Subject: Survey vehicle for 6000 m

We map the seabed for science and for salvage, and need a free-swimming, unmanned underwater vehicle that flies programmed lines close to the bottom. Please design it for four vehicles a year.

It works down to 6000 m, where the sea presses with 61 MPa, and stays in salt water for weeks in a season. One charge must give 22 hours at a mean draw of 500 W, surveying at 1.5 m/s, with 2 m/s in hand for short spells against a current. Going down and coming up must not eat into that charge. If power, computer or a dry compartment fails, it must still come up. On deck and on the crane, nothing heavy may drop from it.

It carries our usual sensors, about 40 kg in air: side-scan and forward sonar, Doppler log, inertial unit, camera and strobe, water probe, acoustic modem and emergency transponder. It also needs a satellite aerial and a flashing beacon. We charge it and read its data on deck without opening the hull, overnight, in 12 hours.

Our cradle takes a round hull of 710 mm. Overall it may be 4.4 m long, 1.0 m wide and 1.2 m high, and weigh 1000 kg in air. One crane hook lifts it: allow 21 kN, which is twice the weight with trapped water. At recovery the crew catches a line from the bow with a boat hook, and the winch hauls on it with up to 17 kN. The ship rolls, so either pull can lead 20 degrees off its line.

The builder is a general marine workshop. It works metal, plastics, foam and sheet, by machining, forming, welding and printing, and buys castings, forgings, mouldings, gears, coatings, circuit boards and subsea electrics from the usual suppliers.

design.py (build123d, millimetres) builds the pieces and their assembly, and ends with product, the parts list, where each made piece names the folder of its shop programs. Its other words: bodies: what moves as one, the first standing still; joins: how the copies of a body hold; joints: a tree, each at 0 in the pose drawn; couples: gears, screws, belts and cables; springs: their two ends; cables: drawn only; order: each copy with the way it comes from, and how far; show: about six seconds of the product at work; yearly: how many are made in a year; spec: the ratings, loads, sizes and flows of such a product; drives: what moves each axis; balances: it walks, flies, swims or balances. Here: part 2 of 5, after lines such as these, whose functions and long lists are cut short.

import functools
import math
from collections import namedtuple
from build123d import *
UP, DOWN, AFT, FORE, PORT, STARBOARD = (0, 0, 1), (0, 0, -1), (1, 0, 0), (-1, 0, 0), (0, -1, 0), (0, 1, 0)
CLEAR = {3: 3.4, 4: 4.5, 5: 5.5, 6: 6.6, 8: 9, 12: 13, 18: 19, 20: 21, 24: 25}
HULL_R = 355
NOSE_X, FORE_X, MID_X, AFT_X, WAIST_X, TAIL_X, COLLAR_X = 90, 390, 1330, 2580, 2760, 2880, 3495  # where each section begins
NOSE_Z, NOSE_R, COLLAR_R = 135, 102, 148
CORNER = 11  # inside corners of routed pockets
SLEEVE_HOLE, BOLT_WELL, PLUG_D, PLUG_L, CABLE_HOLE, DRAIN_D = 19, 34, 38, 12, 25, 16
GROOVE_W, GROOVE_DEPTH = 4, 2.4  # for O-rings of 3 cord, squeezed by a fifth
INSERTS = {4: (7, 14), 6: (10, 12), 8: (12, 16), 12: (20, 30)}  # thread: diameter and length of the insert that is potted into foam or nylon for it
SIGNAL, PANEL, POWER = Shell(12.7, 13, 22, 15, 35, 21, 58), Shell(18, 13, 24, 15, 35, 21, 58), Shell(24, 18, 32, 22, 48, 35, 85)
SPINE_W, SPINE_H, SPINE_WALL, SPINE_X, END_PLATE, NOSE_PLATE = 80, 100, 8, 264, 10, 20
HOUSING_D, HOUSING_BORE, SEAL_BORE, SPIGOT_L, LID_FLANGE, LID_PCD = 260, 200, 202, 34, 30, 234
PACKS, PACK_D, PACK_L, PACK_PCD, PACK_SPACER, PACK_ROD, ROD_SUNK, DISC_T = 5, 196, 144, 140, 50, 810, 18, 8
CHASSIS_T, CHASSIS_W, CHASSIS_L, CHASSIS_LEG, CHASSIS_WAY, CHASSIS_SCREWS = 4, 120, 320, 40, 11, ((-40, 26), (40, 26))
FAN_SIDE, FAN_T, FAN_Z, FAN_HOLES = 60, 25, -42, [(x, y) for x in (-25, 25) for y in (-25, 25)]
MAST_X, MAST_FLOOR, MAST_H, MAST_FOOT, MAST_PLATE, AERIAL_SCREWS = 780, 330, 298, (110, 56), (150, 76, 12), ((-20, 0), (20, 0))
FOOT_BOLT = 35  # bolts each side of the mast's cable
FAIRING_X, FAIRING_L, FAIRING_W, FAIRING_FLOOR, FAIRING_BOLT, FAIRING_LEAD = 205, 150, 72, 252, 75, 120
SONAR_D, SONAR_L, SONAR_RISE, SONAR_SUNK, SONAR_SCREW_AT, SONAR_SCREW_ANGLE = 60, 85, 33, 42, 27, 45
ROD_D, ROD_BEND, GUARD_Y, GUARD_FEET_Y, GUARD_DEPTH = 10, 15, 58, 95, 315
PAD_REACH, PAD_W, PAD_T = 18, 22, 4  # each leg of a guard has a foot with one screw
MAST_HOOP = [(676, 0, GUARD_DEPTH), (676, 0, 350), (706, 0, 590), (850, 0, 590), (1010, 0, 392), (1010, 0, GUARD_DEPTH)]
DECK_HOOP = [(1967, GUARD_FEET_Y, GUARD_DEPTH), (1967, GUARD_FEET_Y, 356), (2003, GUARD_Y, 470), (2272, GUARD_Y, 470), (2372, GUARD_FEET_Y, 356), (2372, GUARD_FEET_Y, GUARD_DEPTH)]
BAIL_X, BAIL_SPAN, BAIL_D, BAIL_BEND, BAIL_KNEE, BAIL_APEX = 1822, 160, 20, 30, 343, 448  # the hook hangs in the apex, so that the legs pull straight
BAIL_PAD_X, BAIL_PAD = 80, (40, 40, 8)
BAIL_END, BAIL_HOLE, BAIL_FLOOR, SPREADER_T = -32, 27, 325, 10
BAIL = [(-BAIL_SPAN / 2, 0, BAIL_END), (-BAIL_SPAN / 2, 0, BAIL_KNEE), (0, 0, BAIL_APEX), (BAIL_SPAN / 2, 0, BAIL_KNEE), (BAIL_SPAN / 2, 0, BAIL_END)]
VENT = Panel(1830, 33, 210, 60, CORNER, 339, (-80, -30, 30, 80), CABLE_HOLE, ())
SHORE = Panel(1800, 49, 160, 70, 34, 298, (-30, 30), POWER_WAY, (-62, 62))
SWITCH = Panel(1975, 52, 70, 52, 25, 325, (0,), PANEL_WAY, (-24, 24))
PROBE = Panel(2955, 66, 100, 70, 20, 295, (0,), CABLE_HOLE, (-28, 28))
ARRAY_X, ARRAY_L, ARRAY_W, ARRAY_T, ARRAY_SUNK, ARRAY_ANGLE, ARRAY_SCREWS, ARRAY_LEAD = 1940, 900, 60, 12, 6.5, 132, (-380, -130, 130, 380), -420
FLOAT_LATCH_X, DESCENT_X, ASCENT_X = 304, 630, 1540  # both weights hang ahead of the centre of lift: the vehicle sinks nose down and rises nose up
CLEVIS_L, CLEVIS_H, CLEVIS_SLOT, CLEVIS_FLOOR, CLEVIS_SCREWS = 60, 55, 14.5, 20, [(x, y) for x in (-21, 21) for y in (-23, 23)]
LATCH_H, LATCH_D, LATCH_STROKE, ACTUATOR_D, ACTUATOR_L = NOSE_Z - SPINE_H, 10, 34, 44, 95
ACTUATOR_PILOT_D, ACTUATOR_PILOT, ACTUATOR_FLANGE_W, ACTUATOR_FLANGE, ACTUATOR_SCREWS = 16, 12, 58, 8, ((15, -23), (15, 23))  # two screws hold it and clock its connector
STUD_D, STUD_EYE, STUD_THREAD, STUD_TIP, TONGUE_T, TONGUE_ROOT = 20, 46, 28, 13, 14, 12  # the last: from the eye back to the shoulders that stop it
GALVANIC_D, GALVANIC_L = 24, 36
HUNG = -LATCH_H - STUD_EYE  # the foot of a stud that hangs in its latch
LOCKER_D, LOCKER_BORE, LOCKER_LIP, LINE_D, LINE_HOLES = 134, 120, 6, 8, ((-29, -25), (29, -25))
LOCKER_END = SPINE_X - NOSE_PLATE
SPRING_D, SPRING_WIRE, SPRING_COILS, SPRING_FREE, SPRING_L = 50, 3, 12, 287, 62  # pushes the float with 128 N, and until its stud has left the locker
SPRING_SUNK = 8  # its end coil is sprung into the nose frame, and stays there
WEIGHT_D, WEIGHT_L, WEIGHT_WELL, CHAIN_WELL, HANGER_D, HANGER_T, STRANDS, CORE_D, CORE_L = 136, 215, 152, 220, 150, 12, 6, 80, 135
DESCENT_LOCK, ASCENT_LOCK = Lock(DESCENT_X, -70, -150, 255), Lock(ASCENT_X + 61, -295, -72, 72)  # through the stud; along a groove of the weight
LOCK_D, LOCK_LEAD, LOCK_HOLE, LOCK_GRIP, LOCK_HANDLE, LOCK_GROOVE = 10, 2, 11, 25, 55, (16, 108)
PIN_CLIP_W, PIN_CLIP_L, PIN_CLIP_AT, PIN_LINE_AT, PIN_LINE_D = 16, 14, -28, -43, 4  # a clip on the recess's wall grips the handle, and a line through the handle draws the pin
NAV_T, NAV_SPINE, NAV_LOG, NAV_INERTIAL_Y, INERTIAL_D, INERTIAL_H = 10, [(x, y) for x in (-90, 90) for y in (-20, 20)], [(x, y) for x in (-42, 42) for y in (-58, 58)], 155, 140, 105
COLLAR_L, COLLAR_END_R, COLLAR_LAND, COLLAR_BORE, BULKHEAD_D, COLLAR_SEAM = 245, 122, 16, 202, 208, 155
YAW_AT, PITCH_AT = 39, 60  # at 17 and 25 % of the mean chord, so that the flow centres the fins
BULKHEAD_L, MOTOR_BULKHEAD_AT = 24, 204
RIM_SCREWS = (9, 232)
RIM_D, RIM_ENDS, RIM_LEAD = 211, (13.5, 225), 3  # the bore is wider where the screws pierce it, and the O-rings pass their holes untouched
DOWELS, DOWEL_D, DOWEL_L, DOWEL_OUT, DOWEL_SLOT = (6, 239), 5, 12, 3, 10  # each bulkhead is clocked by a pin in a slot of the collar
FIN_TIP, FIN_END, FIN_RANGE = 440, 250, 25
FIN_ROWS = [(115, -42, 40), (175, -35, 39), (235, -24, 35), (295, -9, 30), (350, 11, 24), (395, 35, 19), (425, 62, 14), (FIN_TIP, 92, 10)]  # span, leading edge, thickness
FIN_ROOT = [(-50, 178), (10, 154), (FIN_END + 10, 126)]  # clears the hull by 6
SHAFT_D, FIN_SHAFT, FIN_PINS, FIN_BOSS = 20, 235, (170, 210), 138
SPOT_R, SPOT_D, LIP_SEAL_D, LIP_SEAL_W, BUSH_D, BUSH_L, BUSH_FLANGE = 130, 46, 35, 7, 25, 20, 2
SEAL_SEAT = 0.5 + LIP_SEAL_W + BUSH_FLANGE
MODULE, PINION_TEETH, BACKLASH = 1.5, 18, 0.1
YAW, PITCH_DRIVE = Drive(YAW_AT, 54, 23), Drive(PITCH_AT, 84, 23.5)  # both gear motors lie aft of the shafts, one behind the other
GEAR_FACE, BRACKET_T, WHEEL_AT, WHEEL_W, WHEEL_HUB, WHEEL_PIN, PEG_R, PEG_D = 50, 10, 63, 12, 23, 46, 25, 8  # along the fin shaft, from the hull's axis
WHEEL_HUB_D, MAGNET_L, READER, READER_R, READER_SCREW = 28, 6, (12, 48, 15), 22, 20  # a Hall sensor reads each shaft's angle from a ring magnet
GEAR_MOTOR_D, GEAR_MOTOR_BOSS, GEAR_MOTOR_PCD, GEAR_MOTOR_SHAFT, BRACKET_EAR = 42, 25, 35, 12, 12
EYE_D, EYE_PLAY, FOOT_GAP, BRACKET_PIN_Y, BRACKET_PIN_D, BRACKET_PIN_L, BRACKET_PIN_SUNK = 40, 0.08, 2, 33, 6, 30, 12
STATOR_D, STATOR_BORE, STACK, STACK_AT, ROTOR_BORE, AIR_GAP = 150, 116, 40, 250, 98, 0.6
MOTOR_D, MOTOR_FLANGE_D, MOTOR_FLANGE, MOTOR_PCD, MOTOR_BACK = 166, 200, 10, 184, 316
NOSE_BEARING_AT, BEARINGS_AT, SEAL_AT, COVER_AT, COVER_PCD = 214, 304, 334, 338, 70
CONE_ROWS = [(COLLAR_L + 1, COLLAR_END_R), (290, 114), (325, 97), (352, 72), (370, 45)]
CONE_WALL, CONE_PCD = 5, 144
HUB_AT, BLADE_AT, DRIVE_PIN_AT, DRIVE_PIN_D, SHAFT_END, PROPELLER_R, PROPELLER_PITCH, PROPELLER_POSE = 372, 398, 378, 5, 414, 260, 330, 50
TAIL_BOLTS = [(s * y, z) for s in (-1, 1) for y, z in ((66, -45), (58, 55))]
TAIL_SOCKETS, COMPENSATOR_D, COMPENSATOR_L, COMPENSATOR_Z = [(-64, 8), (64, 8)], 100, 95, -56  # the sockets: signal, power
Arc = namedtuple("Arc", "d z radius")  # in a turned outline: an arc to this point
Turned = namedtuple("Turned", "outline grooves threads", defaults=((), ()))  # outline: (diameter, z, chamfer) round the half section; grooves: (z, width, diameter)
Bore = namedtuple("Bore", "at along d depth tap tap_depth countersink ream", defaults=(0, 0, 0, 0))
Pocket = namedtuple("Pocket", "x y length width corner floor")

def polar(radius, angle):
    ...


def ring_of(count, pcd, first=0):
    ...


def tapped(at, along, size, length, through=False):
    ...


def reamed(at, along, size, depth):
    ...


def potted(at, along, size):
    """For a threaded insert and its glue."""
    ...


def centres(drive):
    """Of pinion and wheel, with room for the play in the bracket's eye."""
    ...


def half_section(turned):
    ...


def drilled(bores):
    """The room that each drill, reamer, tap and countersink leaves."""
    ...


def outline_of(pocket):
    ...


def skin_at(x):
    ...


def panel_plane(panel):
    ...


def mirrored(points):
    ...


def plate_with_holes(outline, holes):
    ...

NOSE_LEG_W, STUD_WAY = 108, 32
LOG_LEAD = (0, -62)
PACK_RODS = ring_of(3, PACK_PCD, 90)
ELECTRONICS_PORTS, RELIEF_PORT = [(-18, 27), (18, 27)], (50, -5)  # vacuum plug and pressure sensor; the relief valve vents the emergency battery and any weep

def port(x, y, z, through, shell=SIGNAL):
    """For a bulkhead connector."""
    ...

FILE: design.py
PACK_SLEEVE = Turned([(8.6, 0), (15, 0, 0.5), (15, PACK_SPACER, 0.5), (8.6, PACK_SPACER)])


def make_pack_spacer():
    with BuildPart() as spacer:
        revolve(half_section(PACK_SLEEVE), Axis.Z)
    return spacer.part


RACK_DISC_BORES = [Bore((x, FAN_Z + y, DISC_T), DOWN, CLEAR[4], DISC_T + 3) for x, y in FAN_HOLES]


def rack_disc_outline():
    with BuildSketch() as disc:
        Circle(HOUSING_BORE / 2 - 0.5)
    return plate_with_holes(disc.sketch, [(CLEAR[8], PACK_RODS), (CLEAR[6], CHASSIS_SCREWS), (FAN_SIDE - 6, [(0, FAN_Z)]), (32, [(-45, 54), (45, 54)])])  # the air returns by the last two


def make_rack_disc():
    with BuildPart() as disc:
        extrude(rack_disc_outline(), DISC_T, dir=UP)
        add(drilled(RACK_DISC_BORES), mode=Mode.SUBTRACT)
    return disc.part


# On the chassis: distance from the cap, side (1 on top), size along, size across, height
Unit = namedtuple("Unit", "at side length width height")
COMPUTER, BOARD, RESERVE = Unit(62, 1, 90, 96, 70), Unit(180, 1, 120, 100, 1.6), Unit(275, 1, 50, 90, 40)
SERVO, CONVERTER, FUSES, SONAR_STACK = Unit(66, -1, 110, 76, 36), Unit(158, -1, 66, 84, 24), Unit(205, -1, 26, 84, 30), Unit(265, -1, 90, 96, 60)
BOARD_SPACER, UNIT_BASE, HEADER_H, LEAK_PROBE, LEAK_PROBE_Z = 10, 2.5, 9, (16, 10, 6), -90
HEADERS = {"converter": (-52, -14), "emergency battery": (52, -6), "computer": (-52, 20), "servo drive": (-52, 6), "yaw sensor": (-24, 43), "pitch sensor": (-42, 43),
           "leak probe": (28, 43), "battery probes": (40, 43), "aerial": (52, 22), "main switch": (-8, 43),
           **{f"{name} motor": (20 * k - 41.5, -42) for k, name in enumerate(("yaw", "pitch", "float", "descent", "ascent"))}}  # pin 1 of each, on the control board


def unit_holes(unit):
    return [(x, y) for x in (4 - unit.length / 2, unit.length / 2 - 4) for y in (4 - unit.width / 2, unit.width / 2 - 4)]


# The chassis lies along x, with the underside of its tray on z = 0
CHASSIS_BORES = [*[tapped((unit.at + x, y, CHASSIS_T), DOWN, 3, CHASSIS_T, True) for unit in (COMPUTER, BOARD, RESERVE, SERVO, CONVERTER, FUSES, SONAR_STACK) for x, y in unit_holes(unit)],
                 *[Bore((x, y, z), way, CLEAR[6], CHASSIS_T + 3) for x, way in ((0, AFT), (CHASSIS_L, FORE)) for y, z in CHASSIS_SCREWS],
                 *[Bore((0, y, z), AFT, CHASSIS_WAY, CHASSIS_T + 5) for y, z in ELECTRONICS_PORTS]]
CHASSIS_BEND = 6


def make_chassis():
    with BuildPart() as chassis:
        with BuildSketch(Plane.XZ) as section:
            RectangleRounded(CHASSIS_L, 4 * CHASSIS_LEG, CHASSIS_BEND + CHASSIS_T, align=Align.MIN)
            with Locations((CHASSIS_T, CHASSIS_T)):
                RectangleRounded(CHASSIS_L - 2 * CHASSIS_T, 4 * CHASSIS_LEG, CHASSIS_BEND, align=Align.MIN, mode=Mode.SUBTRACT)
            Rectangle(CHASSIS_L, CHASSIS_LEG, align=Align.MIN, mode=Mode.INTERSECT)
        extrude(section.sketch, CHASSIS_W / 2, both=True)
        add(drilled(CHASSIS_BORES), mode=Mode.SUBTRACT)
    return chassis.part


def make_control_board():
    with BuildPart() as board:
        with BuildSketch():
            Rectangle(BOARD.length, BOARD.width)
            with Locations(unit_holes(BOARD)):
                Circle(1.6, mode=Mode.SUBTRACT)
        extrude(amount=BOARD.height)
    return board.part


# ---------------------------------------------------------------- tail; its pieces stand along z, which runs aft from the collar's front
def collar_radius(z):
    return COLLAR_R - max(z - COLLAR_LAND, 0) * (COLLAR_R - COLLAR_END_R) / (COLLAR_L - COLLAR_LAND)


def radial(angle, radius, z):
    return (*polar(radius, angle), z)


RIM_ANGLES = (45, 135, 225, 315)
FILL_ANGLES, FILL_AT, FILL_R, FILL_D = (90, 315), 138, 124, 16  # the air leaves by a screw at the top, and the oil is pumped in by a valve below, which keeps the compensator charged
FIN_ROOTS = [(90, YAW_AT), (270, YAW_AT), (0, PITCH_AT), (180, PITCH_AT)]
COLLAR = Turned([(RIM_D, 0, 1), (2 * COLLAR_R, 0, 1), (2 * COLLAR_R, COLLAR_LAND), (2 * COLLAR_END_R, COLLAR_L), (RIM_D, COLLAR_L, 1), (RIM_D, RIM_ENDS[1]), (BULKHEAD_D, RIM_ENDS[1] - RIM_LEAD),
                 (BULKHEAD_D, MOTOR_BULKHEAD_AT), (COLLAR_BORE, MOTOR_BULKHEAD_AT), (COLLAR_BORE, BULKHEAD_L), (BULKHEAD_D, BULKHEAD_L), (BULKHEAD_D, RIM_ENDS[0] + RIM_LEAD), (RIM_D, RIM_ENDS[0])],
                [(COLLAR_SEAM, 3, 260)])
COLLAR_BORES = [*[Bore(radial(a, collar_radius(z), z), radial(a, -1, 0), CLEAR[6], collar_radius(z) - RIM_D / 2 + 4, countersink=14) for a in RIM_ANGLES for z in RIM_SCREWS],
                *[Bore(radial(a, FILL_R, FILL_AT), radial(a, -1, 0), 6.75, 32, 8, 26) for a in FILL_ANGLES]]
DOWEL_NOTCH = (4 * DOWEL_OUT + 2, DOWEL_D + 0.1)


def make_fin_collar():
    with BuildPart() as collar:
        revolve(half_section(COLLAR), Axis.Z)
        for angle, z in FIN_ROOTS:
            with Locations(Plane(radial(angle, SPOT_R, z), z_dir=radial(angle, 1, 0))):
                Cylinder(SPOT_D / 2, 20, align=(Align.CENTER, Align.CENTER, Align.MIN), mode=Mode.SUBTRACT)
                Cylinder(LIP_SEAL_D / 2, 2 * SEAL_SEAT, mode=Mode.SUBTRACT)
                Cylinder(BUSH_D / 2, 80, mode=Mode.SUBTRACT)
        with Locations([Plane(radial(a, FILL_R, FILL_AT), z_dir=radial(a, 1, 0)) for a in FILL_ANGLES]):
            Cylinder(FILL_D / 2, 20, align=(Align.CENTER, Align.CENTER, Align.MIN), mode=Mode.SUBTRACT)
        for z in (0, COLLAR_L - DOWEL_SLOT):
            with BuildSketch(Plane.XY.offset(z)):
                with Locations((0, RIM_D / 2)):
                    SlotOverall(*DOWEL_NOTCH, rotation=90)
            extrude(amount=DOWEL_SLOT, mode=Mode.SUBTRACT)
        add(drilled(COLLAR_BORES), mode=Mode.SUBTRACT)
    return collar.part


BULKHEAD_GROOVES, MOTOR_GROOVE, COVER_GROOVE = (17.5, MOTOR_BULKHEAD_AT + 8), 234, 331  # the last for an O-ring of 2 cord
BULKHEAD_GROOVE_D, MOTOR_GROOVE_D, COVER_PILOT = BULKHEAD_D - 2 * GROOVE_DEPTH, MOTOR_D - 2 * GROOVE_DEPTH, 54
MOTOR_RECESS, MOTOR_LEADS = 223, [(0, -68), (0, 68)]
FRONT_BULKHEAD = Turned([(0, 0), (RIM_D - 0.1, 0, 0.5), (RIM_D - 0.1, RIM_ENDS[0] - 0.5), (BULKHEAD_D - 0.1, RIM_ENDS[0] + RIM_LEAD - 0.5), (BULKHEAD_D - 0.1, BULKHEAD_L, 1), (0, BULKHEAD_L)],
                        [(BULKHEAD_GROOVES[0], GROOVE_W, BULKHEAD_GROOVE_D)])
FRONT_BORE, FRONT_RACE, FRONT_D, FRONT_W = 12, 17.1, 28, 8  # the 6001 bearing
FRONT_SEAT, FRONT_FLOOR = FRONT_D + 0.02, NOSE_BEARING_AT - 2  # its outer ring slides in, and floats
MOTOR_BULKHEAD = Turned([(0, MOTOR_BULKHEAD_AT), (BULKHEAD_D - 0.1, MOTOR_BULKHEAD_AT, 1), (BULKHEAD_D - 0.1, RIM_ENDS[1] - RIM_LEAD + 0.5), (RIM_D - 0.1, RIM_ENDS[1] + 0.5), (RIM_D - 0.1, COLLAR_L, 0.5),
                         (MOTOR_D, COLLAR_L, 1), (MOTOR_D, MOTOR_RECESS), (FRONT_SEAT, MOTOR_RECESS, 0.5), (FRONT_SEAT, FRONT_FLOOR), (0, FRONT_FLOOR)], [(BULKHEAD_GROOVES[1], GROOVE_W, BULKHEAD_GROOVE_D)])
BRACKET_AT = GEAR_FACE + BRACKET_T / 2
BRACKET_PINS = [*[(y, BRACKET_AT) for y in (-BRACKET_PIN_Y, BRACKET_PIN_Y)], *[(BRACKET_AT, y) for y in (-BRACKET_PIN_Y, BRACKET_PIN_Y)]]
EYE_ROOM = Pocket(0, BRACKET_AT, EYE_D, BRACKET_T + 8, 6, YAW_AT - EYE_D / 2 - FOOT_GAP)  # in the front bulkhead, for the yaw bracket
MOTOR_SCREWS, CONE_SCREWS, COVER_SCREWS = ring_of(6, MOTOR_PCD), ring_of(4, CONE_PCD, 10), ring_of(4, COVER_PCD, 45)
ANODE, ANODE_D, ANODE_T = radial(55, 62, MOTOR_BACK), 30, 8  # on a bare spot of the motor housing


def rim_bores(end):
    return [*[tapped(radial(a, RIM_D / 2 - 0.05, RIM_SCREWS[end]), radial(a, -1, 0), 6, 15) for a in RIM_ANGLES],
            reamed((0, RIM_D / 2 - 0.05, DOWELS[end]), PORT, DOWEL_D, DOWEL_L - DOWEL_OUT + 2.5)]


FRONT_BULKHEAD_BORES = [*rim_bores(0), *[tapped((x, y, 0), UP, 8, 17) for x, y in TAIL_BOLTS], port(*TAIL_SOCKETS[0], 0, BULKHEAD_L), port(*TAIL_SOCKETS[1], 0, BULKHEAD_L, POWER), port(0, COMPENSATOR_Z, 0, BULKHEAD_L)]
MOTOR_BULKHEAD_BORES = [*rim_bores(1), *[tapped((x, y, COLLAR_L), DOWN, 6, 12) for x, y in MOTOR_SCREWS], *[Bore((x, y, MOTOR_BULKHEAD_AT), UP, 16, 26) for x, y in MOTOR_LEADS],
                        *[reamed((x, y, MOTOR_BULKHEAD_AT), UP, BRACKET_PIN_D, BRACKET_PIN_SUNK + 2.5) for x, y in BRACKET_PINS]]


def make_front_bulkhead():
    with BuildPart() as bulkhead:
        revolve(half_section(FRONT_BULKHEAD), Axis.Z)
        extrude(Pos(0, 0, EYE_ROOM.floor) * outline_of(EYE_ROOM), BULKHEAD_L, dir=UP, mode=Mode.SUBTRACT)
        add(drilled(FRONT_BULKHEAD_BORES), mode=Mode.SUBTRACT)
    return bulkhead.part


def make_motor_bulkhead():
    with BuildPart() as bulkhead:
        revolve(half_section(MOTOR_BULKHEAD), Axis.Z)
        add(drilled(MOTOR_BULKHEAD_BORES), mode=Mode.SUBTRACT)
    return bulkhead.part


BEARING_D, BEARING_W = 42, 12
BEARINGS_END = BEARINGS_AT + 2 * BEARING_W
COVER_RELIEF = 0.3  # the housing stands back at both levels, so that the seal cover bears on the outer rings alone and clamps them
PILOT_FLOOR, HOUSING_END = BEARINGS_END - COVER_RELIEF, COVER_AT - COVER_RELIEF
MOTOR_HOUSING = Turned([(STATOR_D + 0.06, 230, 1), (MOTOR_D - 0.1, 230, 1), (MOTOR_D - 0.1, COLLAR_L), (MOTOR_FLANGE_D, COLLAR_L, 0.5), (MOTOR_FLANGE_D, COLLAR_L + MOTOR_FLANGE, 1), (MOTOR_D, COLLAR_L + MOTOR_FLANGE),
                        (MOTOR_D, MOTOR_BACK, 2), (84, MOTOR_BACK), (84, HOUSING_END, 0.5), (COVER_PILOT, HOUSING_END, 1), (COVER_PILOT, PILOT_FLOOR), (BEARING_D, PILOT_FLOOR, 0.5), (BEARING_D, BEARINGS_AT),
                        (36, BEARINGS_AT), (36, BEARINGS_AT - 4), (STATOR_D - 4, BEARINGS_AT - 4), (STATOR_D - 4, STACK_AT + STACK), (STATOR_D + 0.06, STACK_AT + STACK)], [(MOTOR_GROOVE, GROOVE_W, MOTOR_GROOVE_D)])
MOTOR_HOUSING_BORES = [*[Bore((x, y, COLLAR_L + MOTOR_FLANGE), DOWN, CLEAR[6], MOTOR_FLANGE + 3) for x, y in MOTOR_SCREWS], *[tapped((x, y, MOTOR_BACK), DOWN, 5, 11) for x, y in CONE_SCREWS],
                       *[tapped((x, y, HOUSING_END), DOWN, 5, 10) for x, y in COVER_SCREWS], tapped(ANODE, DOWN, 5, 10)]
SEAT_AT, SEAT_D, SEAT_W, COVER_FLANGE = 356, 35, 8, 8
SEAL_COVER = Turned([(38, BEARINGS_END, 0.3), (COVER_PILOT - 0.06, BEARINGS_END, 0.7), (COVER_PILOT - 0.06, COVER_AT), (84, COVER_AT, 0.5), (84, COVER_AT + COVER_FLANGE, 0.5), (56, COVER_AT + COVER_FLANGE),
                     (56, HUB_AT - 3, 1), (22, HUB_AT - 3), (22, SEAT_AT + SEAT_W), (SEAT_D, SEAT_AT + SEAT_W), (SEAT_D, SEAT_AT), (38, SEAT_AT - 2)], [(COVER_GROOVE, 2.8, COVER_PILOT - 3.2)])
SEAL_COVER_BORES = [Bore((x, y, COVER_AT + COVER_FLANGE), DOWN, CLEAR[5], COVER_FLANGE + 3) for x, y in COVER_SCREWS]


def make_motor_housing():
    with BuildPart() as housing:
        revolve(half_section(MOTOR_HOUSING), Axis.Z)
        add(drilled(MOTOR_HOUSING_BORES), mode=Mode.SUBTRACT)
    return housing.part


def make_seal_cover():
    with BuildPart() as cover:
        revolve(half_section(SEAL_COVER), Axis.Z)
        add(drilled(SEAL_COVER_BORES), mode=Mode.SUBTRACT)
    return cover.part


ROTOR_HUB_AT, ROTOR_HUB_END, KEY_AT, KEY_L, KEY_W, KEY_SUNK, TAIL_SHAFT_D = 238, 295, 268, 32, 6, 3.5, 16
# The bearing seats are ground to k5; drawn at their nominal size
PROPELLER_SHAFT = Turned([(0, NOSE_BEARING_AT), (FRONT_BORE, NOSE_BEARING_AT, 0.5), (FRONT_BORE, NOSE_BEARING_AT + FRONT_W), (14, NOSE_BEARING_AT + FRONT_W), (14, MOTOR_RECESS + 1), (16, MOTOR_RECESS + 2),
                          (16, ROTOR_HUB_AT + 5), (SHAFT_D, ROTOR_HUB_AT + 5, 0.5), (SHAFT_D, BEARINGS_END), (25, BEARINGS_END),
                          (25, SEAL_AT), (SHAFT_D, SEAL_AT), (SHAFT_D, HUB_AT, 0.5), (TAIL_SHAFT_D - 0.04, HUB_AT), (TAIL_SHAFT_D - 0.04, SHAFT_END, 0.5), (0, SHAFT_END)],
                         [(ROTOR_HUB_AT + 2, 3, 13.8)], [(16, 1.5, MOTOR_RECESS + 2, ROTOR_HUB_AT + 2)])
PROPELLER_SHAFT_BORES = [reamed((0, TAIL_SHAFT_D / 2, DRIVE_PIN_AT), PORT, DRIVE_PIN_D, TAIL_SHAFT_D + 4), tapped((0, 0, SHAFT_END), DOWN, 6, 16)]
ROTOR_HUB = Turned([(SHAFT_D + 0.02, ROTOR_HUB_AT, 0.5), (36, ROTOR_HUB_AT, 0.5), (36, STACK_AT - 2), (ROTOR_BORE - 0.05, STACK_AT - 2, 1), (ROTOR_BORE - 0.05, STACK_AT + STACK + 2), (ROTOR_BORE + 6, STACK_AT + STACK + 2),
                    (ROTOR_BORE + 6, ROTOR_HUB_END, 0.5), (SHAFT_D + 0.02, ROTOR_HUB_END, 0.5)])
ROTOR_HUB_BORES = [Bore((x, y, ROTOR_HUB_END), DOWN, 20, ROTOR_HUB_END - STACK_AT + 10) for x, y in ring_of(6, 66, 30)]
ROTOR_SPACER = Turned([(SHAFT_D + 0.1, 0), (26, 0, 0.3), (26, BEARINGS_AT - ROTOR_HUB_END, 0.3), (SHAFT_D + 0.1, BEARINGS_AT - ROTOR_HUB_END)])
KEYWAY_TO = SHAFT_D / 2 + 2.8  # key 6 x 6 to DIN 6885


def make_propeller_shaft():
    with BuildPart() as shaft:
        revolve(half_section(PROPELLER_SHAFT), Axis.Z)
        with BuildSketch(Plane((SHAFT_D / 2 - KEY_SUNK, 0, KEY_AT), x_dir=UP, z_dir=AFT)):
            SlotOverall(KEY_L, KEY_W)
        extrude(amount=KEY_W, mode=Mode.SUBTRACT)
        add(drilled(PROPELLER_SHAFT_BORES), mode=Mode.SUBTRACT)
    return shaft.part


def make_rotor_hub():
    with BuildPart() as hub:
        revolve(half_section(ROTOR_HUB), Axis.Z)
        Box(KEYWAY_TO, KEY_W, 2 * ROTOR_HUB_END + 2, align=(Align.MIN, Align.CENTER, Align.CENTER), mode=Mode.SUBTRACT)
        add(drilled(ROTOR_HUB_BORES), mode=Mode.SUBTRACT)
    return hub.part


def make_rotor_spacer():
    with BuildPart() as spacer:
        revolve(half_section(ROTOR_SPACER), Axis.Z)
    return spacer.part


HUB_D, HUB_END, HUB_SEAT, SHANK_D, SHANK_FROM, SHANK_PIN, SHANK_PIN_D, DRIVE_PIN_L = 88, 436, SHAFT_END + 7, 22, 12, 22, 5, 30
PROPELLER_HUB = Turned([(TAIL_SHAFT_D, HUB_AT, 0.5), (HUB_D, HUB_AT, 0.5), (HUB_D, HUB_AT + 10), Arc(26, HUB_END, 90), (12, HUB_END), (12, HUB_SEAT), (CLEAR[6], HUB_SEAT), (CLEAR[6], SHAFT_END + 1), (TAIL_SHAFT_D, SHAFT_END + 1)])
PROPELLER_HUB_BORES = [Bore((x, 0, HUB_AT), UP, SHANK_PIN_D, HUB_END - HUB_AT) for x in (-SHANK_PIN, SHANK_PIN)]
PIN_SLOT = (DRIVE_PIN_L + 6, DRIVE_PIN_D + 0.1, DRIVE_PIN_AT - HUB_AT + 3)


def make_propeller_hub():
    with BuildPart() as hub:
        revolve(half_section(PROPELLER_HUB), Axis.Z)
        for way in (AFT, FORE):
            with Locations(Plane((0, 0, BLADE_AT), z_dir=way).offset(SHANK_FROM)):
                Cylinder(SHANK_D / 2, HUB_D, align=(Align.CENTER, Align.CENTER, Align.MIN), mode=Mode.SUBTRACT)
        with BuildSketch(Plane.XY.offset(HUB_AT)):
            SlotOverall(*PIN_SLOT[:2], rotation=90)
        extrude(amount=PIN_SLOT[2], mode=Mode.SUBTRACT)
        add(drilled(PROPELLER_HUB_BORES), mode=Mode.SUBTRACT)
    return hub.part


def foil(span, lead, trail, thickness):
    """A symmetric section at one span, with a round nose and a blunt trailing edge."""
    shape = [(0.03, 0.34), (0.12, 0.66), (0.25, 0.9), (0.42, 1), (0.6, 0.9), (0.8, 0.55)]
    side = [(lead + (trail - lead) * x, thickness / 2 * y, span) for x, y in shape] + [(trail, 1.2, span)]
    nose = Edge.make_spline([Vector(x, -y, z) for x, y, z in reversed(side)] + [Vector(lead, 0, span)] + [Vector(p) for p in side])
    return Face(Wire([nose, Edge.make_line(side[-1], (trail, -1.2, span))]))


BLADE_ROWS = [(48, 30, 22), (70, 42, 18), (100, 53, 14), (140, 58, 11), (180, 54, 8), (220, 42, 6), (245, 29, 5), (PROPELLER_R, 14, 4)]  # radius, chord, thickness
BLADE_BORES = [Bore((0, -SHANK_D / 2, SHANK_PIN), STARBOARD, SHANK_PIN_D, SHANK_D + 4)]


def blade_casting(stock=0):
    with BuildPart() as blade:
        loft([foil(radius, -0.42 * chord, 0.58 * chord, thickness).rotate(Axis.Z, math.degrees(math.atan(PROPELLER_PITCH / (2 * math.pi * radius)))) for radius, chord, thickness in BLADE_ROWS])
        with Locations((0, 0, SHANK_FROM)):
            Cylinder(SHANK_D / 2 - 0.1 + stock, BLADE_ROWS[0][0] - SHANK_FROM, align=(Align.CENTER, Align.CENTER, Align.MIN))
    return blade.part


def make_propeller_blade():
    """Right-handed; it stands along z, and y runs aft. An investment casting, which carries 52 MPa at full thrust from rest."""
    with BuildPart() as blade:
        add(blade_casting())
        add(drilled(BLADE_BORES), mode=Mode.SUBTRACT)
    return blade.part


def make_end_cone():
    front, back = CONE_ROWS[0][0], CONE_ROWS[-1][0]
    inner = [(r - CONE_WALL * k, z - dz) for (z, r), k, dz in zip(CONE_ROWS, (1, 1.05, 1.2, 1.4, 1), (0, 0, 0, 0, CONE_WALL))]
    with BuildPart() as cone:
        with BuildSketch(Plane.XZ):
            with BuildLine():
                Spline([(r, z) for z, r in CONE_ROWS])
                Polyline(CONE_ROWS[-1][::-1], (29, back), (29, back - CONE_WALL), inner[-1])
                Spline(inner)
                Line(inner[0], CONE_ROWS[0][::-1])
            make_face()
        revolve(axis=Axis.Z)
        with BuildPart() as bosses:
            with Locations([(x, y, MOTOR_BACK) for x, y in CONE_SCREWS]):
                Cylinder(12, 50, align=(Align.CENTER, Align.CENTER, Align.MIN))
            with BuildSketch(Plane.XZ):
                with BuildLine():
                    Spline([(r - 2, z - 1) for z, r in CONE_ROWS])
                    Polyline((CONE_ROWS[-1][1] - 2, back - 1), (0, back - 1), (0, front - 1), (COLLAR_END_R - 2, front - 1))
                make_face()
            revolve(axis=Axis.Z, mode=Mode.INTERSECT)
        with Locations([(x, y, MOTOR_BACK + 7) for x, y in CONE_SCREWS]):
            Cylinder(8, 60, align=(Align.CENTER, Align.CENTER, Align.MIN), mode=Mode.SUBTRACT)
            Cylinder(CLEAR[5] / 2, 20, mode=Mode.SUBTRACT)
    return cone.part


def fin_bores(shaft_at):
    return [Bore((shaft_at, -22, z), STARBOARD, 6, 48) for z in FIN_PINS]


def fin(shaft_at):
    """x runs aft from the collar's front, z along the span."""
    with BuildPart() as blade:
        loft([foil(span, lead, FIN_END, thickness) for span, lead, thickness in FIN_ROWS])
        with BuildSketch(Plane.XZ):
            Polygon(*FIN_ROOT, (FIN_ROOT[-1][0], 100), (FIN_ROOT[0][0], 100), align=None)
        extrude(amount=30, both=True, mode=Mode.SUBTRACT)
        with Locations((shaft_at, 0, FIN_BOSS)):
            Cylinder(16, 20, align=(Align.CENTER, Align.CENTER, Align.MIN))
            Cylinder(SHAFT_D / 2 + 0.1, FIN_SHAFT + 2 - FIN_BOSS, align=(Align.CENTER, Align.CENTER, Align.MIN), mode=Mode.SUBTRACT)
        add(drilled(fin_bores(shaft_at)), mode=Mode.SUBTRACT)
    return blade.part


def make_yaw_fin():
    return fin(YAW_AT)


def make_pitch_fin():
    return fin(PITCH_AT)


# A fin drive stands along its shaft (z); its gear motor lies toward -x
FIN_STOCK = Turned([(0, -FIN_SHAFT), (SHAFT_D - 2.4, -FIN_SHAFT), (SHAFT_D, 4 - FIN_SHAFT), (SHAFT_D, FIN_SHAFT - 4), (SHAFT_D - 2.4, FIN_SHAFT), (0, FIN_SHAFT)])
FIN_SHAFT_BORES = [*[Bore((0, -SHAFT_D / 2, s * z), STARBOARD, 6, SHAFT_D + 5) for z in FIN_PINS for s in (-1, 1)], Bore((-SHAFT_D / 2, 0, WHEEL_PIN), AFT, 6, SHAFT_D + 5)]
# The lip seal traps the bush's flange; its bore has room for the press, the cold and the depth
FIN_BUSH = Turned([(SHAFT_D + 0.3, 0, 0.5), (BUSH_D + 0.08, 0, 0.5), (BUSH_D + 0.08, BUSH_L - BUSH_FLANGE), (LIP_SEAL_D - 1, BUSH_L - BUSH_FLANGE), (LIP_SEAL_D - 1, BUSH_L, 0.3), (SHAFT_D + 0.3, BUSH_L, 0.5)])
THRUST_RING = Turned([(SHAFT_D + 0.5, 0), (SPOT_D - 1, 0, 0.5), (SPOT_D - 1, FIN_BOSS - SPOT_R - 0.4, 1.5), (SHAFT_D + 0.5, FIN_BOSS - SPOT_R - 0.4)])
PINION_AT, PINION_W, PINION_END, PINION_HUB = WHEEL_AT - 1, WHEEL_W + 2, GEAR_FACE + 35, 23
WHEEL_BORE = SHAFT_D + 0.04
WHEEL_BORES = [Bore((WHEEL_HUB_D / 2, 0, WHEEL_PIN), FORE, 6, WHEEL_HUB_D + 4), Bore((-PEG_R, 0, WHEEL_AT + WHEEL_W), DOWN, PEG_D, WHEEL_W + 4)]
PINION = Turned([(GEAR_MOTOR_SHAFT + 0.02, PINION_AT, 0.3), (MODULE * (PINION_TEETH + 2), PINION_AT), (MODULE * (PINION_TEETH + 2), PINION_AT + PINION_W), (PINION_HUB, PINION_AT + PINION_W),
                 (PINION_HUB, PINION_END, 0.3), (GEAR_MOTOR_SHAFT + 0.02, PINION_END, 0.3)])
SET_SCREW_AT = (PINION_AT + PINION_W + PINION_END) / 2
PINION_KEY_W, PINION_KEY_L, PINION_KEYWAY_TO = 4, 20, GEAR_MOTOR_SHAFT / 2 + 1.8  # to DIN 6885
PINION_BORES = [Bore((0, PINION_HUB / 2, SET_SCREW_AT), PORT, 4.2, 11, 5, 8)]


def tooth_gaps(teeth):
    """The involute gaps that a hob of 20 degrees leaves, with a tooth on +x."""
    pitch, angle = MODULE * teeth / 2, math.radians(20)
    base, root = pitch * math.cos(angle), pitch - 1.25 * MODULE
    involute = lambda r: math.tan(a := math.acos(min(base / r, 1))) - a
    half = lambda r: (math.pi * MODULE / 2 + BACKLASH) / (2 * pitch) - involute(pitch) + involute(r)
    low = max(base, root + 0.4)
    radii = [low + (pitch + 1.3 * MODULE - low) * k / 5 for k in range(6)]
    flank = [(r * math.cos(half(r)), r * math.sin(half(r))) for r in radii]
    foot = (root * math.cos(0.8 * half(low)), root * math.sin(0.8 * half(low)))
    with BuildSketch() as gap:
        with BuildLine():
            Spline(flank)
            Spline([(x, -y) for x, y in flank])
            Polyline(flank[0], foot, (foot[0], -foot[1]), (flank[0][0], -flank[0][1]))
            Line(flank[-1], (flank[-1][0], -flank[-1][1]))
        make_face()
    return Sketch([Rot(0, 0, 360 * (k + 0.5) / teeth) * gap.face() for k in range(teeth)])


def wheel_blank(drive):
    tip, foot = MODULE * (drive.teeth + 2), WHEEL_AT - WHEEL_HUB
    return Turned([(WHEEL_BORE, foot, 0.5), (WHEEL_HUB_D - EYE_PLAY, foot, 0.5), (WHEEL_HUB_D - EYE_PLAY, WHEEL_AT), (tip, WHEEL_AT), (tip, WHEEL_AT + WHEEL_W), (WHEEL_BORE, WHEEL_AT + WHEEL_W, 0.5)])


def sector_outline(drive):
    with BuildSketch() as sector:
        Polygon((0, 0), *[polar(MODULE * drive.teeth, 180 + s * drive.sector) for s in (-1, 1)], align=None)
        offset(amount=WHEEL_HUB_D / 2)
    return sector.sketch

def sector_wheel(drive):
    with BuildPart() as wheel:
        revolve(half_section(wheel_blank(drive)), Axis.Z)
        extrude(Pos(0, 0, WHEEL_AT) * tooth_gaps(drive.teeth), WHEEL_W, dir=UP, mode=Mode.SUBTRACT)
        extrude(sector_outline(drive), PINION_END, dir=UP, mode=Mode.INTERSECT)
        add(drilled(WHEEL_BORES), mode=Mode.SUBTRACT)
    return wheel.part


def make_fin_wheel():
    return sector_wheel(YAW)


def make_pitch_wheel():
    return sector_wheel(PITCH_DRIVE)


def make_fin_pinion():
    with BuildPart() as pinion:
        revolve(half_section(PINION), Axis.Z)
        extrude(Pos(0, 0, PINION_AT) * tooth_gaps(PINION_TEETH), PINION_W, dir=UP, mode=Mode.SUBTRACT)
        Box(PINION_KEYWAY_TO, PINION_KEY_W, 2 * PINION_END + 2, align=(Align.MIN, Align.CENTER, Align.CENTER), mode=Mode.SUBTRACT)
        add(drilled(PINION_BORES), mode=Mode.SUBTRACT)
    return pinion.part


def make_fin_shaft():
    with BuildPart() as shaft:
        revolve(half_section(FIN_STOCK), Axis.Z)
        add(drilled(FIN_SHAFT_BORES), mode=Mode.SUBTRACT)
    return shaft.part


def make_fin_bush():
    with BuildPart() as bush:
        revolve(half_section(FIN_BUSH), Axis.Z)
    return bush.part


def make_thrust_ring():
    with BuildPart() as ring:
        revolve(half_section(THRUST_RING), Axis.Z)
    return ring.part


# The bracket has the gear motor's axis for origin, and +x toward the fin shaft; the ends of its slot stop the wheel's peg at 27 degrees
STOP_SLOT, STOP_ANGLE, BRACKET_W = PEG_D + 0.5, FIN_RANGE + 1.5, 48
GEAR_MOTOR_SCREWS = ring_of(4, GEAR_MOTOR_PCD, 45)


def motor_height(drive):
    """A gear motor's axis above the motor bulkhead."""
    return MOTOR_BULKHEAD_AT - drive.at - centres(drive)


def bracket_bores(drive):
    return [*[Bore((x, y, BRACKET_T), DOWN, CLEAR[4], BRACKET_T + 3, countersink=9.4) for x, y in GEAR_MOTOR_SCREWS],
            *[reamed((FOOT_GAP - motor_height(drive), y, BRACKET_T / 2), AFT, BRACKET_PIN_D + 0.1, BRACKET_EAR + 4) for y in (-BRACKET_PIN_Y, BRACKET_PIN_Y)],
            *[tapped((centres(drive) - READER_R, y, 0), UP, 3, BRACKET_T, True) for y in (-READER_SCREW, READER_SCREW)]]


def bracket_outline(drive):
    foot, shaft = FOOT_GAP - motor_height(drive), centres(drive)
    half = [(foot, BRACKET_PIN_Y + 8), (foot + BRACKET_EAR, BRACKET_PIN_Y + 8), (foot + BRACKET_EAR, BRACKET_W / 2), (shaft - EYE_D / 4, BRACKET_W / 2), (shaft + EYE_D / 2, EYE_D / 3)]
    with BuildSketch() as outline:
        Polygon(*[(x, -y) for x, y in half], *reversed(half), align=None)
        fillet([v for v in outline.vertices() if foot + 1 < v.X < 0], 3.2)
        fillet([v for v in outline.vertices() if v.X > 0], EYE_D / 3)
    return outline.sketch


def stop_slot(drive):
    with BuildSketch() as slot:
        with BuildLine() as path:
            CenterArc((centres(drive), 0), PEG_R, 180 - STOP_ANGLE, 2 * STOP_ANGLE)
        SlotArc(path.edge(), STOP_SLOT)
    return slot.sketch


def motor_bracket(drive):
    with BuildPart() as bracket:
        extrude(bracket_outline(drive), BRACKET_T, dir=UP)
        extrude(stop_slot(drive), BRACKET_T, dir=UP, mode=Mode.SUBTRACT)
        Cylinder(GEAR_MOTOR_BOSS / 2 + 0.05, 3 * BRACKET_T, mode=Mode.SUBTRACT)
        with Locations((centres(drive), 0, BRACKET_T)):
            CounterSinkHole(WHEEL_HUB_D / 2, WHEEL_HUB_D / 2 + 0.5, BRACKET_T, 90)
        add(drilled(bracket_bores(drive)), mode=Mode.SUBTRACT)
    return bracket.part


def make_gear_motor_bracket():
    return motor_bracket(YAW)


def make_pitch_bracket():
    return motor_bracket(PITCH_DRIVE)


# ---------------------------------------------------------------- releases
CLEVIS_BORES = [*[Bore((x, y, CLEVIS_H), DOWN, CLEAR[6], CLEVIS_H + 4) for x, y in CLEVIS_SCREWS], reamed((0, SPINE_W / 2, LATCH_H), PORT, LATCH_D + 0.1, SPINE_W + 6),
                reamed((0, SPINE_W / 2, LATCH_H), PORT, ACTUATOR_PILOT_D, ACTUATOR_PILOT + 7)._replace(countersink=ACTUATOR_PILOT_D + 2),
                *[tapped((x, SPINE_W / 2, LATCH_H - below), PORT, 5, 9.5) for below, x in ACTUATOR_SCREWS]]
# A stud is pushed home, from below or from ahead: a coned seat centres it, the slot turns its tongue, and its shoulders stop it with the eye on the latch rod's line
SEAT_SLACK, SEAT_BORE, SEAT_MOUTH = 0.3, STUD_D + 0.5, 27
CLEVIS_SEATS = [((0, 0, CLEVIS_H), UP, CLEVIS_H - LATCH_H - TONGUE_ROOT + SEAT_SLACK), ((-CLEVIS_L / 2, 0, LATCH_H), FORE, CLEVIS_L / 2 - TONGUE_ROOT + SEAT_SLACK)]  # mouth, the way it faces, depth
EYE_STUD = Turned([(0, -STUD_THREAD), (12, -STUD_THREAD, 1), (12, 0), (STUD_D, 0), (STUD_D, STUD_EYE + STUD_TIP, 4), (0, STUD_EYE + STUD_TIP)], [(-3.5, 3.5, 9.6)], [(12, 1.75, -STUD_THREAD, -3.5)])
STUD_EYE_D = LATCH_D + 1  # slack, so that in a pitched vehicle the ascent weight leans on its well and does not prise the rod
EYE_STUD_BORES = [*[Bore((0, s * TONGUE_T / 2, STUD_EYE), (0, -s, 0), STUD_EYE_D, TONGUE_T / 2 + 4, countersink=13) for s in (-1, 1)],
                  *[Bore((0, s * STUD_D / 2, DESCENT_LOCK.z - HUNG), (0, -s, 0), LOCK_HOLE, STUD_D / 2 + 4, countersink=15) for s in (-1, 1)]]
ASCENT_WEIGHT = Turned([(0, -WEIGHT_L), (WEIGHT_D, -WEIGHT_L, 6), (WEIGHT_D, 0, 6), (0, 0)], [(ASCENT_LOCK.z - HUNG + GALVANIC_L + LOCK_HOLE / 2 - LOCK_GROOVE[0], *LOCK_GROOVE)])
CHAIN_CORE = Turned([(0, -CORE_L), (CORE_D, -CORE_L, 6), (CORE_D, 0, 2), (0, 0)])
STUD_TAP = STUD_THREAD + 3
WEIGHT_BORES = [tapped((0, 0, 0), DOWN, 12, STUD_TAP), tapped((0, 0, -WEIGHT_L), UP, 12, STUD_TAP)]  # the lower one takes the handle by which it is loaded
CORE_BORES = [tapped((0, 0, 0), DOWN, 12, STUD_TAP - HANGER_T), tapped((0, 0, -CORE_L), UP, 12, STUD_TAP)]
HANGER_HOLE, HANGER_PCD, LINK_BAR, LINK_PITCH, LINK_W = 24, 102, 18, 44, 62


def make_clevis():
    with BuildPart() as clevis:
        Box(CLEVIS_L, SPINE_W, CLEVIS_H, align=(Align.CENTER, Align.CENTER, Align.MIN))
        with Locations((0, 0, CLEVIS_FLOOR)):
            Box(CLEVIS_L, CLEVIS_SLOT, CLEVIS_H, align=(Align.CENTER, Align.CENTER, Align.MIN), mode=Mode.SUBTRACT)
        for mouth, way, depth in CLEVIS_SEATS:
            with Locations(Plane(mouth, z_dir=way)):
                CounterSinkHole(SEAT_BORE / 2, SEAT_MOUTH / 2, depth, 90)
        add(drilled(CLEVIS_BORES), mode=Mode.SUBTRACT)
    return clevis.part


def make_eye_stud():
    with BuildPart() as stud:
        revolve(half_section(EYE_STUD), Axis.Z)
        with Locations([(0, s * (TONGUE_T + STUD_D) / 2, STUD_EYE - TONGUE_ROOT) for s in (-1, 1)]):
            Box(STUD_D, STUD_D, STUD_EYE, align=(Align.CENTER, Align.CENTER, Align.MIN), mode=Mode.SUBTRACT)
        add(drilled(EYE_STUD_BORES), mode=Mode.SUBTRACT)
    return stud.part


def make_ascent_weight():
    with BuildPart() as weight:
        revolve(half_section(ASCENT_WEIGHT), Axis.Z)
        add(drilled(WEIGHT_BORES), mode=Mode.SUBTRACT)
    return weight.part


def chain_hanger_outline():
    with BuildSketch() as disc:
        Circle(HANGER_D / 2)
    return plate_with_holes(disc.sketch, [(HANGER_HOLE, ring_of(STRANDS, HANGER_PCD)), (CLEAR[12], [(0, 0)])])


def make_chain_hanger():
    with BuildPart() as hanger:
        extrude(chain_hanger_outline(), HANGER_T, dir=UP)
    return hanger.part


def make_chain_core():
    """Hangs inside the chain, and is the hanger's nut."""
    with BuildPart() as core:
        revolve(half_section(CHAIN_CORE), Axis.Z)
        add(drilled(CORE_BORES), mode=Mode.SUBTRACT)
    return core.part


def lock_path(lock):
    return [(0, lock.tip, 0), (0, lock.wall + LOCK_GRIP, 0), (0, lock.wall + LOCK_GRIP, -LOCK_HANDLE)]


def lock_pin(lock):
    with BuildPart() as pin:
        add(bent_rod(lock_path(lock), LOCK_D, ROD_BEND, LOCK_LEAD))
        add(drilled([Bore((-LOCK_D / 2, lock.wall + LOCK_GRIP, PIN_LINE_AT), AFT, PIN_LINE_D, LOCK_D + 4)]), mode=Mode.SUBTRACT)
    return pin.part


def make_descent_pin():
    return lock_pin(DESCENT_LOCK)


def make_ascent_pin():
    return lock_pin(ASCENT_LOCK)


# Float and locker stand along z, which is the station
FLOAT_TIP, FLOAT_END, SPOOL_D, SPOOL_CORE, SPOOL_FROM, SPOOL_W = 34, FLOAT_LATCH_X - STUD_EYE, LOCKER_BORE - 0.6, 32, 104, 80
SPOOL_CHEEK = LOCKER_BORE - 2 * LINE_D - 2  # the line passes outside it, and runs off over it
SPRING_AT, SPRING_BORE = LOCKER_END + SPRING_SUNK - SPRING_L, SPRING_D - 2 * SPRING_WIRE
LOCKER_MOUTH, FLOAT_GAP = NOSE_X + 0.5, 2  # the cap stands off the locker, as the float shrinks toward its latch at depth
FLOAT_BACK = LOCKER_MOUTH - FLOAT_GAP
NOSE_FLOAT = Turned([(0, FLOAT_TIP), (70, FLOAT_TIP), Arc(2 * NOSE_R - 6, NOSE_X - 6, 82), (2 * NOSE_R - 6, FLOAT_BACK), (SPOOL_D, FLOAT_BACK), (SPOOL_D, SPOOL_FROM + 4), (SPOOL_CHEEK, SPOOL_FROM + 4), (SPOOL_CHEEK, SPRING_AT, 1),
                     (SPRING_BORE - 1, SPRING_AT), (SPRING_BORE - 1, SPRING_AT + SPRING_L - 6, 3), (STUD_WAY - 2, SPRING_AT + SPRING_L - 6), (STUD_WAY - 2, FLOAT_END, 1), (0, FLOAT_END)], [(SPOOL_FROM, SPOOL_W, SPOOL_CORE)])
LOOP_D, LOOP_SPAN, LOOP_SUNK, LOOP_OUT = 6, 56, SPOOL_FROM + 10 - FLOAT_TIP, 28  # the float's handle, for a boat hook; its legs pass through the cap to two nuts
NOSE_LOOP = [(0, -LOOP_SPAN / 2, LOOP_SUNK), (0, -LOOP_SPAN / 2, -LOOP_OUT), (0, LOOP_SPAN / 2, -LOOP_OUT), (0, LOOP_SPAN / 2, LOOP_SUNK)]
LOOP_BEND = LOOP_OUT - 1  # the bends begin at the cap, and keep the loop from being pushed in
LINE_WAY = (28, 0)  # the line runs free through the cap and ends in a spliced eye, which takes the winch's hook: no pull goes through foam or loop
LINE_EYE = [(12, 0), (46, 8), (50, 56), (12, 52), (8, 8)]  # ahead of the cap, and above its axis
NOSE_FLOAT_BORES = [potted((0, 0, FLOAT_END), DOWN, 12), *[Bore((0, y, FLOAT_TIP), UP, LOOP_D + 0.2, LOOP_SUNK - 6) for _, y, _ in NOSE_LOOP[::3]], Bore((*LINE_WAY, FLOAT_TIP), UP, LINE_D + 2, LOOP_SUNK - 6)]
SLACK_R, SLACK_FROM, SLACK_PITCH, SLACK_STEPS, SLACK_STEP = 50, SPRING_AT + 14, 12, 16, 30  # loose line behind the spool: radius, first station, lead a turn, and steps of so many degrees
SPLICE_STEPS = 4  # the last of these belong to the eye that passes the nose frame
LINE_LOCKER = Turned([(LOCKER_D, LOCKER_MOUTH, 0.5), (LOCKER_D, LOCKER_END, 3), (LOCKER_BORE, LOCKER_END), (LOCKER_BORE, LOCKER_MOUTH + LOCKER_LIP), Arc(LOCKER_BORE + 2 * LOCKER_LIP, LOCKER_MOUTH, LOCKER_LIP)])


def make_nose_float():
    """Syntactic foam like the blocks: it lifts 0.7 kg, and its fittings weigh 0.2 in water; listed as foam"""
    with BuildPart() as body:
        revolve(half_section(NOSE_FLOAT), Axis.Z)
        add(drilled(NOSE_FLOAT_BORES), mode=Mode.SUBTRACT)
    return body.part


def make_float_spring():
    with BuildPart() as spring:
        revolve(half_section(Turned([(SPRING_BORE, 0), (SPRING_D, 0), (SPRING_D, SPRING_L), (SPRING_BORE, SPRING_L)])), Axis.Z)
    return spring.part


def make_line_locker():
    """Its rounded mouth stands ahead of the foam and is the fairlead; its bevelled end is welded to the nose frame."""
    with BuildPart() as locker:
        revolve(half_section(LINE_LOCKER), Axis.Z)
    return locker.part


# ---------------------------------------------------------------- deck fittings
def bent_rod(points, d, bend, lead_in=0):
    with BuildPart() as rod:
        with BuildLine() as path:
            FilletPolyline(*points, radius=bend)
        with BuildSketch(Plane(points[0], z_dir=Vector(points[1]) - Vector(points[0]))):
            Circle(d / 2)
        sweep(path=path.wire())
        if lead_in:
            chamfer(rod.faces().filter_by(GeomType.PLANE).edges(), lead_in)
    return rod.part


DECK_HOOP_PORT = [(x, -y, z) for x, y, z in DECK_HOOP]
CROSSBAR_L = 2 * GUARD_Y - ROD_D


def make_mast_hoop():
    return bent_rod(MAST_HOOP, ROD_D, ROD_BEND)


def make_starboard_hoop():
    return bent_rod(DECK_HOOP, ROD_D, ROD_BEND)


def make_port_hoop():
    return bent_rod(DECK_HOOP_PORT, ROD_D, ROD_BEND)


def make_crossbar():
    with BuildPart() as bar:
        Cylinder(ROD_D / 2, CROSSBAR_L)
    return bar.part


def make_bail():
    return bent_rod(BAIL, BAIL_D, BAIL_BEND)


def spreader_outline():
    """Stands between the knees of the bail, up to the deck."""
    slant = math.atan2(BAIL_SPAN / 2, BAIL_APEX - BAIL_KNEE)
    half, knee = (BAIL_SPAN - BAIL_D) / 2, BAIL_KNEE - BAIL_D / 2 * math.tan(slant / 2)
    with BuildSketch() as strut:
        Polygon(*mirrored([(half, BAIL_FLOOR), (half, knee), (half - (HULL_R - knee) * math.tan(slant), HULL_R)]), align=None)
        fillet(strut.vertices().group_by(Axis.Y)[1], BAIL_BEND - BAIL_D / 2)
    return strut.sketch


def bail_pad_outline():
    """A fork that lies on the deck round a leg of the bail, and is welded to it."""
    slant = math.atan2(BAIL_SPAN / 2, BAIL_APEX - BAIL_KNEE)
    reach = (BAIL_APEX - HULL_R) * math.tan(slant) + BAIL_D / 2 / math.cos(slant)
    with BuildSketch() as pad:
        with Locations((BAIL_PAD_X, 0)):
            RectangleRounded(*BAIL_PAD)
        SlotOverall(2 * reach + 0.4, BAIL_D + 0.2, mode=Mode.SUBTRACT)
    return pad.sketch


def make_bail_pad():
    with BuildPart() as pad:
        extrude(bail_pad_outline(), PAD_T, dir=UP)
    return pad.part


def guard_foot_outline():
    with BuildSketch() as pad:
        with Locations((PAD_REACH / 2, 0)):
            SlotCenterToCenter(PAD_REACH, PAD_W)
    return plate_with_holes(pad.sketch, [(ROD_D + 0.2, [(0, 0)]), (CLEAR[6], [(PAD_REACH, 0)])])


def make_guard_foot():
    with BuildPart() as foot:
        extrude(guard_foot_outline(), PAD_T, dir=UP)
    return foot.part


def make_bail_spreader():
    """Keeps the legs from closing under the hook."""
    with BuildPart() as spreader:
        extrude(spreader_outline(), SPREADER_T, dir=UP)
    return spreader.part


def make_nose_loop():
    return bent_rod(NOSE_LOOP, LOOP_D, LOOP_BEND)


MAST_ROWS = [(0, *MAST_FOOT, 15), (28, *MAST_FOOT, 15), (46, 88, 36, 16), (250, 86, 34, 15), (276, 98, 50, 17), (MAST_H, 100, 52, 18)]  # height, chord, width, corner
AERIAL = (80, 36, 22)
AERIAL_FLOOR = MAST_H + 4 - AERIAL[2]
INSERT_D, INSERT_L = INSERTS[8]
MAST_BORES = [potted((x, y, AERIAL_FLOOR), DOWN, 4) for x, y in AERIAL_SCREWS]


def make_mast():
    with BuildPart() as mast:
        for height, chord, width, corner in MAST_ROWS:
            with BuildSketch(Plane.XY.offset(height)):
                RectangleRounded(chord, width, corner)
        loft(ruled=True)
        fillet(mast.edges().group_by(Axis.Z)[-1], 4)
        with BuildSketch():
            RectangleRounded(*MAST_PLATE[:2], CORNER)
        extrude(amount=MAST_PLATE[2])
        with BuildSketch(Plane.XY.offset(MAST_H)):
            RectangleRounded(AERIAL[0] + 0.4, AERIAL[1] + 0.4, 14.2)
        extrude(amount=4 - AERIAL[2], mode=Mode.SUBTRACT)
        Cylinder(CABLE_HOLE / 2, 2 * MAST_H, mode=Mode.SUBTRACT)
        with Locations((-FOOT_BOLT, 0), (FOOT_BOLT, 0)):
            Cylinder(INSERT_D / 2 + 0.1, 2 * INSERT_L, mode=Mode.SUBTRACT)
        add(drilled(MAST_BORES), mode=Mode.SUBTRACT)
    return mast.part


SONAR_SCREW_WAY = (0, *polar(1, 90 + SONAR_SCREW_ANGLE))
SONAR_SCREW = Plane((SONAR_SCREW_AT, 0, SONAR_RISE), z_dir=SONAR_SCREW_WAY).offset(FAIRING_W / 2 - 0.5)


def make_sonar_fairing():
    with BuildPart() as fairing:
        with BuildSketch(Plane.YZ):
            with Locations((0, SONAR_RISE)):
                Circle(FAIRING_W / 2)
            Rectangle(FAIRING_W, SONAR_RISE, align=(Align.CENTER, Align.MIN))
            Rectangle(FAIRING_W, FAIRING_W, align=(Align.CENTER, Align.MAX), mode=Mode.SUBTRACT)
        extrude(amount=FAIRING_L)
        with BuildSketch():
            RectangleRounded(2 * FAIRING_L, FAIRING_W + 0.2, CORNER + 1)
        extrude(amount=2 * FAIRING_W, mode=Mode.INTERSECT)
        with BuildSketch(Plane.XZ):
            with BuildLine():
                ThreePointArc((50, 70), (100, 67), (FAIRING_L + 1, 58))
                Polyline((FAIRING_L + 1, 58), (FAIRING_L + 1, 80), (50, 80), (50, 70))
            make_face()
        extrude(amount=FAIRING_W, both=True, mode=Mode.SUBTRACT)
        with Locations(Plane((0, 0, SONAR_RISE), z_dir=AFT)):
            Cylinder(SONAR_D / 2 + 0.15, 2 * SONAR_SUNK, mode=Mode.SUBTRACT)
            Cylinder(CABLE_HOLE / 2, 2 * FAIRING_LEAD, mode=Mode.SUBTRACT)
        with BuildSketch():
            with Locations((FAIRING_LEAD - 3, 0)):
                SlotOverall(2 * CABLE_HOLE, CABLE_HOLE + 3)  # room for the plug to turn the corner
        extrude(amount=SONAR_RISE + CABLE_HOLE / 2 + 1, mode=Mode.SUBTRACT)
        with Locations((FAIRING_BOLT, 0)):
            Cylinder(INSERT_D / 2 + 0.1, 2 * INSERT_L, mode=Mode.SUBTRACT)
        with Locations(SONAR_SCREW):
            CounterSinkHole(CLEAR[5] / 2, 5.6, 8, 90)
    return fairing.part


def flush_insert(panel):
    """The solid that fills a panel's recess up to the skin, with the recess's floor on z = 0."""
    with BuildPart() as insert:
        with BuildSketch():
            RectangleRounded(panel.length + 0.6, panel.width + 0.6, panel.corner + 0.3)
        extrude(amount=HULL_R - panel.floor + 2)
        add(panel_plane(panel).to_local_coords(skin_at(panel.x)), mode=Mode.INTERSECT)
        for x in panel.screws:
            with Locations((x, 0)):
                Cylinder(CLEAR[4] / 2, HULL_R, mode=Mode.SUBTRACT)
    return insert.part


def make_vent_grille():
    with BuildPart() as grille:
        add(flush_insert(VENT))
        with BuildSketch():
            RectangleRounded(VENT.length - 20, VENT.width - 20, 5)
        extrude(amount=8, mode=Mode.SUBTRACT)
        with BuildSketch():
            with GridLocations(18, 0, 10, 1):
                SlotOverall(VENT.width - 24, 7, rotation=90)
        extrude(amount=30, mode=Mode.SUBTRACT)
    return grille.part


WELL_FLOOR = 5


def socket_well(panel, shells):
    """Two screws free it, and it comes out with its nuts and plugs."""
    with BuildPart() as well:
        add(flush_insert(panel))
        with BuildSketch(Plane.XY.offset(WELL_FLOOR)):
            RectangleRounded(panel.length - 12, panel.width - 12, panel.corner - 6)
        extrude(amount=60, mode=Mode.SUBTRACT)
        for x, shell in zip(panel.holes, shells):
            with Locations((x, 0)):
                Cylinder(CLEAR[shell.thread] / 2, 2 * WELL_FLOOR, mode=Mode.SUBTRACT)
    return well.part


def make_shore_well():
    return socket_well(SHORE, (POWER, PANEL))


def make_switch_well():
    return socket_well(SWITCH, (PANEL,))


PROBE_D, PROBE_L, PROBE_SUNK, PROBE_FLANGE_D, PROBE_FLANGE, PROBE_FLOOR = 22, 70, 18, 32, 3, 7  # the window clamps the flange to the block


def make_probe_window():
    with BuildPart() as window:
        add(flush_insert(PROBE))
        with BuildSketch(Plane.XY.offset(PROBE_FLOOR)):
            with GridLocations(0, 19, 1, 3):
                SlotOverall(PROBE.length - 26, 13)
        extrude(amount=60, mode=Mode.SUBTRACT)
        Cylinder(PROBE_D / 2 + 0.2, 2 * PROBE_SUNK + 1, mode=Mode.SUBTRACT)
        Cylinder(PROBE_FLANGE_D / 2 + 0.3, 2 * PROBE_FLANGE, mode=Mode.SUBTRACT)
    return window.part


# ---------------------------------------------------------------- bought parts
BASED = (Align.CENTER, Align.CENTER, Align.MIN)
HANGING = (Align.CENTER, Align.CENTER, Align.MAX)
HEADS = {3: (5.5, 2.5), 4: (7, 3), 5: (8.5, 4), 6: (10, 5), 8: (13, 6)}  # head and key of ISO 4762
BUTTONS = {4: (7.6, 2.2, 2.5), 6: (10.5, 3.3, 4)}  # head, its height and key of ISO 7380
HEXAGONS = {6: (10, 4)}  # across flats and height of ISO 4017
NUTS = {4: (7, 3.2, 1.8), 6: (10, 5.2, 1.8), 8: (13, 6.8, 2.4), 20: (30, 18, 6)}  # across flats, height, nylon collar
THIN_NUTS = {16: (24, 8, 0), 18: (27, 6, 0), 24: (32, 10, 0)}
GEAR_MOTOR_L, GEAR_MOTOR_OUT, WINDING_H, WASHER_T = 133, 35, 7.5, 1.6


def on(x=0, y=0, z=0, way=UP, ref=None):
    return Location(Plane((x, y, z), x_dir=ref, z_dir=way))


# Where each outboard unit has its connector
BASE_NOSE, OPTICS_NOSE, ACTUATOR_NOSE = on(way=DOWN), on(15, 0, -18, AFT), on(ACTUATOR_D / 2, 0, 19, AFT)
LOG_NOSE, INERTIAL_NOSE, ARRAY_NOSE = on(*LOG_LEAD), on(-INERTIAL_D / 2, 0, 69, FORE), on(ARRAY_LEAD, way=DOWN)


def lathed(*outline):
    return half_section(Turned(outline))


@functools.cache
def make_cap_screw(d, length):
    head, key = HEADS[d]
    with BuildPart() as screw:
        revolve(lathed((0, -length), (d, -length, d / 12), (d, 0), (head, 0), (head, d, d / 12), (0, d)), Axis.Z)
        with BuildSketch(Plane.XY.offset(d)):
            RegularPolygon(key / 2, 6, major_radius=False)
        extrude(amount=-0.55 * d, mode=Mode.SUBTRACT)
    return screw.part
